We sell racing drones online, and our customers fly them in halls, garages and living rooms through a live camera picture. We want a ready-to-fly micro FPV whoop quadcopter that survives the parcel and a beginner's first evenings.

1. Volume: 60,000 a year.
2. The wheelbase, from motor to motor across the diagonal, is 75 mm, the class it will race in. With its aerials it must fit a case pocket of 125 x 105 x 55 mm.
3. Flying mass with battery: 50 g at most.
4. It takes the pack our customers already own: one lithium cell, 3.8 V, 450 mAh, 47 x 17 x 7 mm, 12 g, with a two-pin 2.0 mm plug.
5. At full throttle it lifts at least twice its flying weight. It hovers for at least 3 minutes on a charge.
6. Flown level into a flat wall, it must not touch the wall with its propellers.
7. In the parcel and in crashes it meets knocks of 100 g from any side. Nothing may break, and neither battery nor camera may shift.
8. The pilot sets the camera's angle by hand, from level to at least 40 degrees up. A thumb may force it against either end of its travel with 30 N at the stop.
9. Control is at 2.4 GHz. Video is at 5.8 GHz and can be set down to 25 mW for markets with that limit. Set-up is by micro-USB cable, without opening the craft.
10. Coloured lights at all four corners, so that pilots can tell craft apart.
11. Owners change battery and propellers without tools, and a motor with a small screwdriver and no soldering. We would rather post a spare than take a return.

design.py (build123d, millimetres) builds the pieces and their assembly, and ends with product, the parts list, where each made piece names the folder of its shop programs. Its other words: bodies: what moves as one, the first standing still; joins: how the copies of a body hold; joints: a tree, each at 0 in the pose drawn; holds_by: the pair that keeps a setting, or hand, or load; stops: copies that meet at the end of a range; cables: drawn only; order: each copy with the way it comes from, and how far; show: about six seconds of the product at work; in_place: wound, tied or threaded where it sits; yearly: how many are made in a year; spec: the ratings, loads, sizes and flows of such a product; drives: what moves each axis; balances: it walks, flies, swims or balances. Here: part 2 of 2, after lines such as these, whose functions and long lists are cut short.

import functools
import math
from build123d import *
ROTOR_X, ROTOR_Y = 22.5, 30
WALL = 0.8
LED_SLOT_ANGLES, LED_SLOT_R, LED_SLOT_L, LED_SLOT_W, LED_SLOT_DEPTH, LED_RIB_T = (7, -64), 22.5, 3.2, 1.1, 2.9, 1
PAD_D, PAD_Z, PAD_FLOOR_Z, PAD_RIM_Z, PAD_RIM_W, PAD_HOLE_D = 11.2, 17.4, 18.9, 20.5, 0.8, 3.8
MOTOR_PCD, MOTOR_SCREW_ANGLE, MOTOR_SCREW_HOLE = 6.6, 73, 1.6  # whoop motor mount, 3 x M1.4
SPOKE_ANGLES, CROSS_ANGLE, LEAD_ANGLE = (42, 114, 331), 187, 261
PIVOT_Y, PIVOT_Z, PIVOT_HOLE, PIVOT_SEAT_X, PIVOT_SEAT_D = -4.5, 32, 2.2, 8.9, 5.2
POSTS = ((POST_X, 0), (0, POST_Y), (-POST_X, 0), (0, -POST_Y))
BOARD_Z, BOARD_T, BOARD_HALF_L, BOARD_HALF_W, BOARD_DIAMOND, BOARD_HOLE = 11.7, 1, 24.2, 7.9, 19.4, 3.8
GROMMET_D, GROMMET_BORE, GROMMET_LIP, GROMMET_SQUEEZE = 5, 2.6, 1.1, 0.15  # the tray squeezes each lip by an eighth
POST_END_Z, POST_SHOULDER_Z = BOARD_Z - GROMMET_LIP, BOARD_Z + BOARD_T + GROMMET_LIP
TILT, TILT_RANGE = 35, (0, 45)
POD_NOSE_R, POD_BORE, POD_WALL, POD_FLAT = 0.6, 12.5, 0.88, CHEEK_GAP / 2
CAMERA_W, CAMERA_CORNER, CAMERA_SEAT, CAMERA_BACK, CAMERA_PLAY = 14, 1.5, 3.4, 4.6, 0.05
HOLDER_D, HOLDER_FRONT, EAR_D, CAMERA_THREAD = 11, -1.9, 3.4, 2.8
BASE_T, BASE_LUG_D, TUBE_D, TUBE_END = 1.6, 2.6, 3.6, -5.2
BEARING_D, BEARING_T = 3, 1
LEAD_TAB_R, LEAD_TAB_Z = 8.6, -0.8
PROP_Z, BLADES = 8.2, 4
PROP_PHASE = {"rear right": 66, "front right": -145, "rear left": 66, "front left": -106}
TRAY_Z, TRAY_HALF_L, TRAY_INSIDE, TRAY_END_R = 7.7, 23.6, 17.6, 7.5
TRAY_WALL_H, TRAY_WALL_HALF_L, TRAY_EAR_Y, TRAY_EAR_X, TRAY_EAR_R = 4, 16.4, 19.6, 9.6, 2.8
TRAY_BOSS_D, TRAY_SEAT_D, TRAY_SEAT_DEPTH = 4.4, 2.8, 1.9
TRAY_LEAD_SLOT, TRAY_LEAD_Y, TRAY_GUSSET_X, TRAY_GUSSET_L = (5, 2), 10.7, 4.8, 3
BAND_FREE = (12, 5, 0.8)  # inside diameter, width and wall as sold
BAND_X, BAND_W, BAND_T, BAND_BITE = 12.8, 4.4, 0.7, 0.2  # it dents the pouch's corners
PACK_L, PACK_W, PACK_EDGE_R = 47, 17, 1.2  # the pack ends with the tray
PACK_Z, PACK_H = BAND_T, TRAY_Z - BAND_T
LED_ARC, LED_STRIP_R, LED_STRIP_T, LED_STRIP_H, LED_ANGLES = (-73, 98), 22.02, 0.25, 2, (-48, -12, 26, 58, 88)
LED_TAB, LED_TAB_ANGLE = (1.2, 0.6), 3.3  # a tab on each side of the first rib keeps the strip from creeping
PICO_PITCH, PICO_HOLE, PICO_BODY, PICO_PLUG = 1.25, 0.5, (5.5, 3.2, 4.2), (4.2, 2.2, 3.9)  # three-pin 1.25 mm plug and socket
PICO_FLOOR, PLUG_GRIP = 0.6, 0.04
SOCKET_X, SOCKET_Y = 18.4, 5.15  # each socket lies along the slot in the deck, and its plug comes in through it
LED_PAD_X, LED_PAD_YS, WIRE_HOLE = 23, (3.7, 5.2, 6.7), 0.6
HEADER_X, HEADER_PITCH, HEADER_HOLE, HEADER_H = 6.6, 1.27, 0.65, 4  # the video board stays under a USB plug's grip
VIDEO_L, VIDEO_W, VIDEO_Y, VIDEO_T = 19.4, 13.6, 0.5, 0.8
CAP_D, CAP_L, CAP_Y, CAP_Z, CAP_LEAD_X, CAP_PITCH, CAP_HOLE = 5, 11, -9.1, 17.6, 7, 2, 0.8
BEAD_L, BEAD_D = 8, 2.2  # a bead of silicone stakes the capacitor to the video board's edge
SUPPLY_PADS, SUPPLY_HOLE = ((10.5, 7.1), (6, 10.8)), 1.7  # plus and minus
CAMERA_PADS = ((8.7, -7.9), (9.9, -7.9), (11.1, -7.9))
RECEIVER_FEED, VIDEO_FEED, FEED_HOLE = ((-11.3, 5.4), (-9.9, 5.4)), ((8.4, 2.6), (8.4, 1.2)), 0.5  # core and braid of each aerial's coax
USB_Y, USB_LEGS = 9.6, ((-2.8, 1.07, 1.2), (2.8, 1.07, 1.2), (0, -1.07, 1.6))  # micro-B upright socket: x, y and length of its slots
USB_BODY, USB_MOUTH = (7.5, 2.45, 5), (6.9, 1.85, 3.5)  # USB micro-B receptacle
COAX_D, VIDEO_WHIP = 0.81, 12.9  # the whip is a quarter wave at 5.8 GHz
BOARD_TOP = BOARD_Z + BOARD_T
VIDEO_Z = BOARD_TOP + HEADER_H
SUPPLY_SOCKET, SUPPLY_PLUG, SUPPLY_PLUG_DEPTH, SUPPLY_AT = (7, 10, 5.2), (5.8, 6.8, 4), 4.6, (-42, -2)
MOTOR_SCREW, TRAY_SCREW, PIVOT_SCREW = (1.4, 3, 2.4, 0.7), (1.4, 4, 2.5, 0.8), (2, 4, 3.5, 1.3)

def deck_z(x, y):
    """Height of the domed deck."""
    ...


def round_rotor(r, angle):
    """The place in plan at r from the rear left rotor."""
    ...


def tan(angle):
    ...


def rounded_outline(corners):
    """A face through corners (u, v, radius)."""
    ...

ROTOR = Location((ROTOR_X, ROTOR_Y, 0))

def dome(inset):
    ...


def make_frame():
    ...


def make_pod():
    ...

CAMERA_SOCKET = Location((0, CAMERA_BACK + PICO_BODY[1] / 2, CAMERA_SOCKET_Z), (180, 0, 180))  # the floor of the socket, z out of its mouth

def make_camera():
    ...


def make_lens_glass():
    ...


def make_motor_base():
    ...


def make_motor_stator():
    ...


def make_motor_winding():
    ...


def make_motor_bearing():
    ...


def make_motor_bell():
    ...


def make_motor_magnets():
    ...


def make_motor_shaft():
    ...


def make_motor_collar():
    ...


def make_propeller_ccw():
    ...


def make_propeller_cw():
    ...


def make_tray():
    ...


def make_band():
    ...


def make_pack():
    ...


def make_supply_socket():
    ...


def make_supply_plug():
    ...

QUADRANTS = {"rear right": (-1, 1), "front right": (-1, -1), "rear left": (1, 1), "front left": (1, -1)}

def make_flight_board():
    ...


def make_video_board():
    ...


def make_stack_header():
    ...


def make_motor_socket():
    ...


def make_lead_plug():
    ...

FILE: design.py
def make_capacitor():
    """It lies along x, its leads bent down into the board."""
    with BuildPart() as part:
        Cylinder(CAP_D / 2, CAP_L, rotation=(0, 90, 0))
        fillet(part.edges().filter_by(GeomType.CIRCLE), 0.4)
        with Locations(Plane.YZ.offset(CAP_L / 2 - 1.4)):
            Torus(CAP_D / 2 + 0.25, 0.45, mode=Mode.SUBTRACT)
        for side in (1, -1):
            y = side * CAP_PITCH / 2
            with BuildLine():
                FilletPolyline((CAP_L / 2 - 0.5, y, 0), (CAP_LEAD_X, y, 0), (CAP_LEAD_X, y, BOARD_Z - 0.5 - CAP_Z), radius=0.8)
            with BuildSketch(Plane((CAP_L / 2 - 0.5, y, 0), z_dir=(1, 0, 0))):
                Circle(0.25)
            sweep()
    return part.part


def make_usb_socket():
    """The shell with its tongue, standing on three legs."""
    with BuildPart() as part:
        for (width, depth, height), mode in ((USB_BODY, Mode.ADD), (USB_MOUTH, Mode.SUBTRACT)):
            with BuildSketch(Plane.XY.offset(USB_BODY[2])) as section:
                Rectangle(width, depth)
                chamfer(section.vertices().group_by(Axis.Y)[0], 0.75)
            extrude(amount=-height, mode=mode)
        with Locations((0, 0.3, USB_BODY[2] - USB_MOUTH[2])):
            Box(5, 0.6, USB_MOUTH[2] - 0.5, align=(Align.CENTER, Align.CENTER, Align.MIN))
        for x, y, length in USB_LEGS:
            with Locations((x, y, 0)):
                Box(length - 0.4, 0.25, BOARD_T + 0.2, align=(Align.CENTER, Align.CENTER, Align.MAX))
    return part.part


def make_bead():
    """It fills the gap between the capacitor's can and the video board's front edge, and laps both."""
    with BuildPart() as part:
        with Locations((0, VIDEO_Y - VIDEO_W / 2 - 0.4, VIDEO_Z + VIDEO_T / 2)):
            Cylinder(BEAD_D / 2, BEAD_L, rotation=(0, 90, 0))
        fillet(part.edges().filter_by(GeomType.CIRCLE), 0.5)
        add([Pos(0, CAP_Y, CAP_Z) * make_capacitor(), Pos(0, 0, VIDEO_Z) * make_video_board()], mode=Mode.SUBTRACT)
    return part.part


def make_grommet():
    low, high = -GROMMET_SQUEEZE, BOARD_T + 2 * GROMMET_LIP + GROMMET_SQUEEZE
    with BuildPart() as part:
        with BuildSketch(Plane.XZ):
            bore, neck, lip = GROMMET_BORE / 2, BOARD_HOLE / 2, GROMMET_D / 2
            add(rounded_outline([(bore, low, 0), (lip, low, 0.4), (lip, GROMMET_LIP, 0), (neck, GROMMET_LIP, 0), (neck, GROMMET_LIP + BOARD_T, 0), (lip, GROMMET_LIP + BOARD_T, 0), (lip, high, 0.4), (bore, high, 0)]))
        revolve(axis=Axis.Z)
    return part.part


def make_led_strip_a():
    """A flexible strip with five LEDs, as it lies in the channel of the rear left guard."""
    with BuildPart() as part:
        with BuildSketch(Plane.XZ.rotated((0, 0, LED_ARC[0]))):
            Polygon((LED_STRIP_R, 5), (LED_STRIP_R + LED_STRIP_T, 5), (LED_STRIP_R + LED_STRIP_T, 25), (LED_STRIP_R, 25), align=None)
        revolve(axis=Axis.Z, revolution_arc=LED_ARC[1] - LED_ARC[0])
        add(ROTOR.inverse() * dome(WALL + 0.05), mode=Mode.INTERSECT)
        add(ROTOR.inverse() * dome(WALL + 0.05 + LED_STRIP_H), mode=Mode.SUBTRACT)
        for angle in (LED_SLOT_ANGLES[1] + side * LED_TAB_ANGLE for side in (1, -1)):
            with Locations(Rot(0, 0, angle) * Pos(LED_STRIP_R + LED_STRIP_T / 2, 0, deck_z(*round_rotor(LED_STRIP_R, angle)) - WALL - LED_STRIP_H)):
                Box(LED_STRIP_T - 0.05, LED_TAB[0], 2 * LED_TAB[1])
        for angle in LED_ANGLES:
            with Locations(Rot(0, 0, angle) * Pos(LED_STRIP_R + 0.4, 0, deck_z(*round_rotor(LED_STRIP_R, angle)) - WALL - 0.15 - LED_STRIP_H / 2)):
                Box(0.6, 1.5, 1.3)
    return part.part


def make_led_strip_b():
    with BuildPart() as part:
        add(mirror(make_led_strip_a(), Plane.YZ, mode=Mode.PRIVATE))
    return part.part


# ---------------------------------------------------------------- screws

def screw(thread, length, head, height, socket=False):
    with BuildPart() as part:
        Cylinder(head / 2, height, align=(Align.CENTER, Align.CENTER, Align.MIN))
        fillet(part.edges().sort_by(Axis.Z)[-1], height * 0.6)
        Cylinder(thread / 2, length, align=(Align.CENTER, Align.CENTER, Align.MAX))
        chamfer(part.edges().sort_by(Axis.Z)[0], 0.15)
        with BuildSketch(Plane.XY.offset(height)):
            if socket:
                RegularPolygon(0.65, 6, major_radius=False)
            else:
                Rectangle(1.5, 0.35)
                Rectangle(0.35, 1.5)
        extrude(amount=-0.7 * height, mode=Mode.SUBTRACT)
    return part.part


def make_motor_screw():
    return screw(*MOTOR_SCREW)


def make_tray_screw():
    return screw(*TRAY_SCREW)


def make_pivot_screw():
    return screw(*PIVOT_SCREW, socket=True)


# ---------------------------------------------------------------- places

def mirrored_angle(angle, sx, sy):
    return math.degrees(math.atan2(sy * math.sin(math.radians(angle)), sx * math.cos(math.radians(angle))))


POD_AT = Location((0, PIVOT_Y, PIVOT_Z), (-TILT, 0, 0))
MOTORS = [Location((sx * ROTOR_X, sy * ROTOR_Y, PAD_Z), (0, 0, mirrored_angle(MOTOR_SCREW_ANGLE + 180, sx, sy))) for sx, sy in QUADRANTS.values()]
PROPS = {name: Location((sx * ROTOR_X, sy * ROTOR_Y, PROP_Z), (0, 0, PROP_PHASE[name])) for name, (sx, sy) in QUADRANTS.items()}
BELLS = [place * Pos(0, 0, PAD_Z - PROP_Z) for place in PROPS.values()]
SOCKETS = [Location((sx * SOCKET_X, sy * SOCKET_Y, BOARD_TOP), (0, 0, 90 * sx)) for sx, sy in QUADRANTS.values()]
MOTOR_HOLES = [Rot(0, 0, angle) * Pos(MOTOR_PCD / 2, 0, 0) for angle in (60, 180, 300)]

if __name__ == "__main__":
    base, stator, winding, bearing = make_motor_base(), make_motor_stator(), make_motor_winding(), make_motor_bearing()
    bell, magnets, shaft, collar = make_motor_bell(), make_motor_magnets(), make_motor_shaft(), make_motor_collar()
    clockwise, anticlockwise, strip_a, strip_b = make_propeller_cw(), make_propeller_ccw(), make_led_strip_a(), make_led_strip_b()
    motor_screw, tray_screw, pivot_screw = make_motor_screw(), make_tray_screw(), make_pivot_screw()
    socket, plug, header, grommet, band = make_motor_socket(), make_lead_plug(), make_stack_header(), make_grommet(), make_band()
    assembly = Compound(children=[
        Location() * make_frame(),  # Frame-1
        POD_AT * make_pod(),  # Camera pod-1
        POD_AT * make_camera(),  # Camera-1
        POD_AT * make_lens_glass(),  # Lens glass-1
        POD_AT * CAMERA_SOCKET * plug,  # Camera plug-1
        *[POD_AT * Location((side * PIVOT_SEAT_X, 0, 0), (0, side * 90, 0)) * pivot_screw for side in (1, -1)],  # Pivot screw
        *[place * base for place in MOTORS],  # Motor base
        *[place * stator for place in MOTORS],  # Motor stator
        *[place * winding for place in MOTORS],  # Motor winding
        *[place * Pos(0, 0, z) * bearing for place in MOTORS for z in (-BEARING_T, TUBE_END)],  # Motor bearing
        *[place * bell for place in BELLS],  # Motor bell
        *[place * magnets for place in BELLS],  # Motor magnets
        *[place * shaft for place in BELLS],  # Motor shaft
        *[place * collar for place in BELLS],  # Motor collar
        *[place * hole * Pos(0, 0, PAD_FLOOR_Z - PAD_Z) * motor_screw for place in MOTORS for hole in MOTOR_HOLES],  # Motor screw
        *[PROPS[name] * clockwise for name in ("rear right", "front left")],  # Propeller CW
        *[PROPS[name] * anticlockwise for name in ("front right", "rear left")],  # Propeller CCW
        *[Rot(0, 0, turn) * ROTOR * strip_a for turn in (0, 180)],  # LED strip A
        *[Rot(0, 0, turn) * Pos(-ROTOR_X, ROTOR_Y, 0) * strip_b for turn in (0, 180)],  # LED strip B
        Pos(0, 0, BOARD_Z) * make_flight_board(),  # Flight board-1
        Pos(0, 0, VIDEO_Z) * make_video_board(),  # Video board-1
        *[Pos(side * HEADER_X, 0, BOARD_TOP) * header for side in (1, -1)],  # Stack header
        *[place * socket for place in SOCKETS],  # Motor socket
        *[place * Pos(0, 0, PICO_FLOOR) * plug for place in SOCKETS],  # Motor plug
        Pos(0, USB_Y, BOARD_TOP) * make_usb_socket(),  # USB socket-1
        Pos(0, CAP_Y, CAP_Z) * make_capacitor(),  # Capacitor-1
        Location() * make_bead(),  # Staking bead-1
        *[Pos(x, y, POST_END_Z) * grommet for x, y in POSTS],  # Grommet
        Location() * make_tray(),  # Battery tray-1
        *[Location((x, y, TRAY_Z + TRAY_SEAT_DEPTH), (180, 0, 0)) * tray_screw for x, y in POSTS],  # Tray screw
        *[Pos(side * BAND_X, 0, 0) * band for side in (1, -1)],  # Battery band
        Pos(0, 0, PACK_Z) * make_pack(),  # Battery-1
        Pos(*SUPPLY_AT, 0) * make_supply_socket(),  # Supply socket-1
        Pos(SUPPLY_AT[0], SUPPLY_AT[1] + SUPPLY_PLUG_DEPTH, SUPPLY_SOCKET[2] / 2) * make_supply_plug(),  # Battery plug-1
    ])

# ---------------------------------------------------------------- leads

LEAD_BEND, RED = 3.2, "#c8281e plastic"  # the radius of a bend, in diameters


def curved_lead(d, finish, points):
    """A wire through the points, each heading from the one before to the one after."""
    points = [Vector(p) for p in points]
    ways = [(points[min(k + 1, len(points) - 1)] - points[max(k - 1, 0)]).normalized() for k in range(len(points))]
    return {"d": d, "finish": finish, "through": [["frame", list(p), list(w)] for p, w in zip(points, ways)]}


def bent_lead(d, finish, corners, first="frame"):
    """A wire that runs straight and rounds each corner; it starts on the body named first."""
    corners = [Vector(corner) for corner in corners]
    ways = [(b - a).normalized() for a, b in zip(corners, corners[1:])]
    marks = [(corners[0], ways[0])]
    for corner, before, after in zip(corners[1:], ways, ways[1:]):
        half = before.get_angle(after) / 2
        run = LEAD_BEND * d * tan(half)
        middle = corner + (after - before).normalized() * run * tan(half / 2)
        marks += [(corner - before * run, before), (middle, (before + after).normalized()), (corner + after * run, after)]
    marks.append((corners[-1], ways[-1]))
    return {"d": d, "finish": finish, "through": [[first if k < 4 else "frame", list(p), list(w)] for k, (p, w) in enumerate(marks)]}


def motor_leads(sx, sy):
    """Three twisted wires from the motor's tab, up between the ribs of the wide spoke, over the ring and down into the plug."""
    tab, wires = MOTOR_SCREW_ANGLE + 180, []
    route = [(13, 17.4), (15.2, 18.6), (17.4, 19.7), (19.6, 20.5), (21.7, 20.6)]
    for k in (-1, 0, 1):
        points = [Vector(*round_rotor(LEAD_TAB_R, tab), PAD_Z + LEAD_TAB_Z) + Vector(0, k * 0.8, 0).rotate(Axis.Z, tab)]
        for step, (r, z) in enumerate(route):
            turn = math.radians(90 - k * 120 + (step - 0.5) * 75)
            points.append(Vector(*round_rotor(r, LEAD_ANGLE), z + 0.36 * math.sin(turn)) + Vector(0, 0.36 * math.cos(turn), 0).rotate(Axis.Z, LEAD_ANGLE))
        pin = Vector(SOCKET_X, SOCKET_Y + k * PICO_PITCH, BOARD_TOP + PICO_FLOOR + PICO_PLUG[2])
        points += [pin + Vector(0.2, 0.8 - 0.25 * k, 2.6 - 0.3 * k), pin]
        wires.append(curved_lead(0.6, "black rubber", [(sx * p.X, sy * p.Y, p.Z) for p in points]))
    return wires


def led_leads(sx, sy):
    """They curl round the board's end to pads on its underside, which lie open once the board is on its posts."""
    x, y = round_rotor(LED_STRIP_R + 0.4, LED_ARC[0])
    top, under, wires = deck_z(x, y) - WALL - 0.45, BOARD_Z - 0.3, []
    for k, (pad, finish) in enumerate(zip(LED_PAD_YS, ("black rubber", "black rubber", RED))):
        z, turn = top - 0.6 * k, BOARD_HALF_L + 1.3 + 0.3 * k
        corners = ((x, y, z), (turn, 6.4 + 0.4 * k, z - 0.4), (turn, pad + 0.3, under), (LED_PAD_X, pad, under))
        wires.append(bent_lead(0.45, finish, [(sx * px, sy * py, pz) for px, py, pz in corners]))
    return wires


def camera_leads():
    """They leave the plug downward and swing out past the left cheek's window, which leaves slack for the whole tilt."""
    wires = []
    for k, (finish, (x, y)) in enumerate(zip((RED, "black rubber", "#e6c820 plastic"), CAMERA_PADS)):
        start = [(POD_AT * CAMERA_SOCKET * Pos((k - 1) * PICO_PITCH, 0, PICO_PLUG[2] + out)).position for out in (0, 4.4 - 0.8 * k)]
        wires.append(bent_lead(0.6, finish, [*start, (8.8 + 0.4 * k, 0.2, 21.9 + 0.7 * k), (x - 0.45 * k, y - 0.2, 21.4 + 0.6 * k), (x, y, BOARD_TOP)], "pod"))
    return wires


def supply_leads():
    """22 AWG. The board's lead lies between board and tray and bends through the tray's slot, which takes the pull off its solder joints.
    It passes the slot with its bare contacts, which are then pushed into the socket."""
    (x, y), z, wires = SUPPLY_AT, SUPPLY_SOCKET[2] / 2, []
    for side, finish, pad in zip((-1, 1), (RED, "black rubber"), SUPPLY_PADS):
        pin, lane = x - side, side * 0.9
        slot, slope = Vector(lane, TRAY_LEAD_Y, TRAY_Z + WALL / 2), Vector(0.6, 0, 1)
        above, below = slot + slope * 2.4, slot + slope * (1.8 - lane - slot.Z)
        wires.append(bent_lead(1.6, finish, [(*pad, BOARD_Z - 0.8), above, below, (-16, 14.3 + lane, 1.8 - lane), (pin, 14.3 + lane, z), (pin, y + SUPPLY_SOCKET[1], z)]))
        wires.append(bent_lead(1.6, finish, [(-PACK_L / 2, -5.8 - lane, z), (pin, -12.8 - lane, z), (pin, y + SUPPLY_PLUG_DEPTH - SUPPLY_PLUG[1], z)]))
    return wires


def aerials():
    """Each is a coax whose core runs on for a quarter wave (30.7 at 2.44 GHz). Both rise beside the room of a USB plug."""
    (x, y), receiver_root = RECEIVER_FEED[0], (-6.4, 9.2, 24.6)
    video_root, video_way = Vector(6.2, 4.4, 30.1), Vector(0, 1, 0).rotate(Axis.X, -10)
    return [bent_lead(COAX_D, "grey rubber", [(x, y, BOARD_TOP), (x, y + 1, 15.8), (-6.4, 9.2, 19.5), receiver_root]),
            curved_lead(0.4, "white plastic", [receiver_root, (-8.6, 7.8, 37.1), (-12.7, 9, 45), (-19.6, 9, 50)]),
            bent_lead(COAX_D, "black rubber", [(*VIDEO_FEED[0], VIDEO_Z + VIDEO_T), video_root - video_way * 3.8, video_root]),
            bent_lead(0.4, "chrome", [video_root, video_root + video_way * VIDEO_WHIP])]


def copies(piece, numbers):
    return [f"{piece}-{n}" for n in numbers]


def motor_fixed(n):
    return [f"Motor base-{n}", f"Motor stator-{n}", f"Motor winding-{n}", *copies("Motor bearing", (2 * n - 1, 2 * n))]


def motor_rotor(n):
    return [f"Motor bell-{n}", f"Motor magnets-{n}", f"Motor shaft-{n}", f"Motor collar-{n}"]


FOUR = (1, 2, 3, 4)
PROP_COPIES = ("Propeller CW-1", "Propeller CCW-1", "Propeller CCW-2", "Propeller CW-2")
STRIPS = (*copies("LED strip A", (1, 2)), *copies("LED strip B", (1, 2)))
MOTOR = "brushless outrunner motor 0802, 16000 KV, 1-2S 5 A, shaft 1.5"
CAMERA = "FPV camera nano 14 x 14 x 16, uncased, 1/3 inch CMOS 700 TVL, 5 V 0.6 W"
UP, DOWN = [0, 0, 1], [0, 0, -1]
LENS_BACKWARD, LENS_DOWNWARD = [list(Vector(way).rotate(Axis.X, -TILT)) for way in ((0, 1, 0), DOWN)]


def bought(name, material, finish, grams, **more):
    return {"bought": name, "material": material, "finish": finish, "grams": grams, **more}


def male(size, pitch):
    return [{"male": True, "d": size[0], "pitch": pitch, "from": [0, 0, 0], "to": [0, 0, -size[1]]}]


product = {
    "name": "75 mm guarded FPV quadcopter",
    "yearly": 60000,
    "pieces": {
        "Frame": {"folder": "frame", "material": "PP", "finish": "#f4f4f4 plastic"},
        "Camera pod": {"folder": "camera_pod", "material": "PP", "finish": "#f4f4f4 plastic"},
        "Battery tray": {"folder": "battery_tray", "material": "PP", "finish": "#f4f4f4 plastic"},
        "Grommet": {"folder": "grommet", "material": "silicone", "finish": "black rubber"},
        # Clear PC fills no blade under 1 mm in this shop, so the red propellers are nylon, which is only translucent
        "Propeller CW": {"folder": "propeller_cw", "material": "PA6", "finish": "#f4532c plastic"},
        "Propeller CCW": {"folder": "propeller_ccw", "material": "PA6", "finish": "#f4532c plastic"},
        "Flight board": {"folder": "flight_board", "material": "FR4", "finish": "black plastic"},
        "Video board": {"folder": "video_board", "material": "FR4", "finish": "black plastic"},
        "Motor base": bought(MOTOR, "aluminium", "black paint", 0.2, threads=[
            {"male": False, "d": MOTOR_SCREW[0], "pitch": 0.3, "from": list(hole.position), "to": list(hole.position - Vector(0, 0, BASE_T))} for hole in MOTOR_HOLES]),
        "Motor stator": bought(MOTOR, "electrical steel", "dark grey paint", 0.4),
        "Motor winding": bought(MOTOR, "copper", "copper", 0.3),
        "Motor bearing": bought(MOTOR, "steel", "blackened steel", 0.04),
        "Motor bell": bought(MOTOR, "steel", "black paint", 0.5),
        "Motor magnets": bought(MOTOR, "neodymium", "chrome", 0.4),
        "Motor shaft": bought(MOTOR, "stainless steel", "chrome", 0.15),
        "Motor collar": bought(MOTOR, "steel", "blackened steel", 0.02),
        "Camera": bought(CAMERA, "ABS", "black plastic", 2.9, threads=[
            {"male": False, "d": PIVOT_SCREW[0], "pitch": 0.4, "from": [side * CAMERA_W / 2, 0, 0], "to": [side * (CAMERA_W / 2 - CAMERA_THREAD), 0, 0]} for side in (1, -1)]),
        "Lens glass": bought(CAMERA, "glass", "#30485a clear", 0.1),
        "Camera plug": bought("camera lead plug 3-pin 1.25 mm", "PA6", "#eee8d8 plastic", 0.03),
        "Motor plug": bought("motor lead plug 3-pin 1.25 mm", "PA6", "#eee8d8 plastic", 0.03),
        "Motor socket": bought("upright board socket 3-pin 1.25 mm", "PA6", "#eee8d8 plastic", 0.06),
        "Stack header": bought("stacking pin header 1 x 3, 1.27 mm, 4 high", "brass", "black plastic", 0.06),
        "USB socket": bought("USB micro-B upright socket", "stainless steel", "chrome", 0.2),
        "Staking bead": bought("neutral-cure silicone adhesive, one bead", "silicone", "black rubber", 0.02),
        "Capacitor": bought("electrolytic capacitor 100 uF 16 V, 5 x 11", "aluminium", "black plastic", 0.45),
        "LED strip A": bought("flexible strip of 5 RGB LEDs 5 V 0.3 W, left-hand", "polyimide", "black plastic", 0.2, flexible=True),
        "LED strip B": bought("flexible strip of 5 RGB LEDs 5 V 0.3 W, right-hand", "polyimide", "black plastic", 0.2, flexible=True),
        "Battery band": bought("endless silicone band 60 Shore A, {} inside x {} x {}".format(*BAND_FREE), "silicone", "#efefea plastic", 0.19, flexible=True),
        "Battery": bought("lithium polymer pack 1S 3.8 V 450 mAh 80 C, 47 x 17 x 7", "lithium polymer", "#26262a plastic", 12.1),
        "Battery plug": bought("battery plug PH 2.0, 2-pin", "PA6", "white plastic", 0.2),
        "Supply socket": bought("lead socket PH 2.0, 2-pin", "PA6", "white plastic", 0.3),
        "Motor screw": bought("cross pan head machine screw M1.4x3 with thread lock patch", "steel", "blackened steel", 0.05, threads=male(MOTOR_SCREW, 0.3)),
        "Tray screw": bought("cross pan head thread-forming screw 1.4x4", "steel", "blackened steel", 0.07, threads=male(TRAY_SCREW, -0.5)),
        # The pivot screws go into the camera's ABS, which a locking adhesive would crack; a patch of nylon holds them by friction, and again after each setting
        "Pivot screw": bought("button head socket screw M2x4 with nylon patch, DIN 267-28", "steel", "blackened steel", 0.15, threads=male(PIVOT_SCREW, 0.4)),
    },
    "bodies": {
        "frame": ["Frame-1"],
        "pod": ["Camera pod-1", "Camera-1", "Lens glass-1", "Camera plug-1", *copies("Pivot screw", (1, 2))],
        **{f"{name} rotor": [*motor_rotor(n), prop] for n, name, prop in zip(FOUR, QUADRANTS, PROP_COPIES)},
    },

    "joins": [
        *[[prop, f"Motor shaft-{n}", "press"] for n, prop in zip(FOUR, PROP_COPIES)],
        *[[f"Motor socket-{n}", "Flight board-1", "solder"] for n in FOUR],
        *[[f"Stack header-{n}", board, "solder"] for n in (1, 2) for board in ("Flight board-1", "Video board-1")],
        *[[part, "Flight board-1", "solder"] for part in ("Capacitor-1", "USB socket-1")],
        *[["Staking bead-1", part, "glue"] for part in ("Capacitor-1", "Video board-1")],
        *[[f"Grommet-{n}", "Flight board-1", "snap"] for n in FOUR],
        # The bands squeeze the pack against the tray, and it slides out by hand
        *[[f"Battery band-{n}", part, "clamp"] for n in (1, 2) for part in ("Battery tray-1", "Battery-1")],
        # The plugs hold by their contacts and locking bumps, and pull out by hand
        *[[f"Motor plug-{n}", f"Motor socket-{n}", "press"] for n in FOUR],
        ["Camera plug-1", "Camera-1", "press"],
        ["Battery plug-1", "Supply socket-1", "press"],
    ],
    "joints": [
        *[{"name": name, "type": "hinge", "on": "frame", "moves": f"{name} rotor", "at": [sx * ROTOR_X, sy * ROTOR_Y, PAD_Z], "axis": UP} for name, (sx, sy) in QUADRANTS.items()],
        {"name": "camera tilt", "type": "hinge", "on": "frame", "moves": "pod", "at": [0, PIVOT_Y, PIVOT_Z], "axis": [-1, 0, 0],
         "range": [limit - TILT for limit in TILT_RANGE], "holds_by": ["Camera pod-1", "Frame-1"]},
    ],
    "stops": [{"joint": "camera tilt", "at": limit - TILT, "between": ["Camera pod-1", "Frame-1"]} for limit in TILT_RANGE],
    # 0.6 mN m an ampere: 2.5 A for good and 5 A at the peak; 16000 rpm a volt at 3.8 V
    "drives": [{"joint": name, "by": [f"Motor stator-{n}", f"Motor magnets-{n}"], "rated": 0.0015, "peak": 0.003, "speed": 16000 * 3.8 * 6} for n, name in zip(FOUR, QUADRANTS)],
    # By its blade sections a propeller asks 1.5 mN m at 30000 rpm and lifts 25 to 29 g there: 2.3 times the flying weight or more from all four
    "balances": True,
    # Rails: battery 3.0 to 8.7 V, from the PH 2.0 plug to the flight board: 6 A in hover, 14 A at full throttle on one cell, 20 A at most;
    # 5 V 1.1 A from its step-up and step-down converters; 3.3 V 0.2 A from its linear regulator, which the 5 V rail or USB feeds through a diode each.
    # Each motor: three wires to the socket of its own 5 A bridge and controller; no brake or encoder, the controller reads the back EMF and stops a jammed rotor.
    # Camera: 5 V, ground and video to the overlay chip. Video board: 5 V, video and control through the stack headers. LED strips: 5 V, ground and data.
    # The pack has no protection board, as racing packs don't: the processor watches its voltage and, by a shunt, its current, and holds the throttle back;
    # a 4 A fuse guards the converters and all behind them.
    # With the pod set level, a USB plug goes in from above, behind it. With the pack out and USB in, the bind button lies open in the tray's window.
    # Gyro and receiver lie on the flight board. Stop: the radio's arming switch and failsafe cut the bridges, and the plug isolates.
    "cables": [*[wire for signs in QUADRANTS.values() for wire in motor_leads(*signs) + led_leads(*signs)], *camera_leads(), *supply_leads(), *aerials()],
    # The motors' leads go up between the ribs of the wide spokes, and their plugs down through the deck. The LED strips' wires are soldered from below before the tray goes on.
    "order": [
        {"put": ["Frame-1"]},
        *[{"put": [strip], "in_place": "threaded"} for strip in STRIPS],
        *[step for n in FOUR for step in ({"put": motor_fixed(n) + motor_rotor(n), "from": DOWN, "travel": 20},
                                          {"put": copies("Motor screw", range(3 * n - 2, 3 * n + 1)), "from": UP, "travel": 10})],
        {"group": "camera", "steps": [
            {"put": ["Camera pod-1"]},
            {"put": ["Camera-1", "Lens glass-1"], "from": LENS_BACKWARD, "travel": 25},
            {"put": ["Camera plug-1"], "from": LENS_DOWNWARD, "travel": 12}]},
        {"put": ["@camera"], "from": UP, "travel": 25},
        {"put": ["Pivot screw-1"], "from": [1, 0, 0], "travel": 10},
        {"put": ["Pivot screw-2"], "from": [-1, 0, 0], "travel": 10},
        {"group": "boards", "steps": [
            {"put": ["Flight board-1"]},
            {"put": copies("Motor socket", FOUR) + copies("Stack header", (1, 2)) + ["Capacitor-1", "USB socket-1"], "from": UP, "travel": 10},
            {"put": ["Video board-1"], "from": UP, "travel": 10},
            {"put": ["Staking bead-1"], "in_place": "poured"},
            {"put": copies("Grommet", FOUR), "from": DOWN, "travel": 8}]},
        {"put": ["@boards"], "from": DOWN, "travel": 25},
        {"put": copies("Motor plug", FOUR), "from": UP, "travel": 8},
        {"group": "tray", "steps": [
            {"put": ["Battery tray-1"]},
            {"put": copies("Battery band", (1, 2)), "in_place": "opened"}]},
        {"put": ["@tray"], "from": DOWN, "travel": 15},
        {"put": copies("Tray screw", FOUR), "from": DOWN, "travel": 12},
        {"put": list(PROP_COPIES), "from": DOWN, "travel": 15},
        {"put": ["Battery-1"], "from": [1, 0, 0], "travel": 75},
        {"put": ["Supply socket-1"], "from": [-1, 0, 0], "travel": 20},
        {"put": ["Battery plug-1"], "from": [0, -1, 0], "travel": 8},
    ],
    "show": [
        {"move": {"camera tilt": TILT_RANGE[0] - TILT}, "seconds": 1},
        {"move": {"camera tilt": 0}, "seconds": 1},
        {"move": {name: 2880 * sx * sy for name, (sx, sy) in QUADRANTS.items()}, "seconds": 4, "steady": True},
    ],
    # Loads: a knock of 100 g on pack, motor and pod, and a thumb that drives the pod against its stops
    "spec": {"grams": 44.1, "volts": 3.8, "size": [95, 110, 44], "loads": [
        {"on": "Battery tray-1", "newtons": 13, "way": [0, -1, 0], "at": [0, -TRAY_INSIDE / 2, TRAY_Z - TRAY_WALL_H / 2]},
        {"on": "Battery-1", "newtons": 12, "way": [1, 0, 0], "at": [-PACK_L / 2, 0, PACK_Z + PACK_H / 2]},
        {"on": "Motor base-4", "newtons": 3, "way": DOWN, "at": [ROTOR_X, -ROTOR_Y, PAD_Z]},
        {"on": "Camera pod-1", "newtons": 4, "way": [1, 0, 0], "at": [-POD_FLAT, PIVOT_Y, PIVOT_Z]},
        {"joint": "camera tilt", "newtons": 30}]},
}
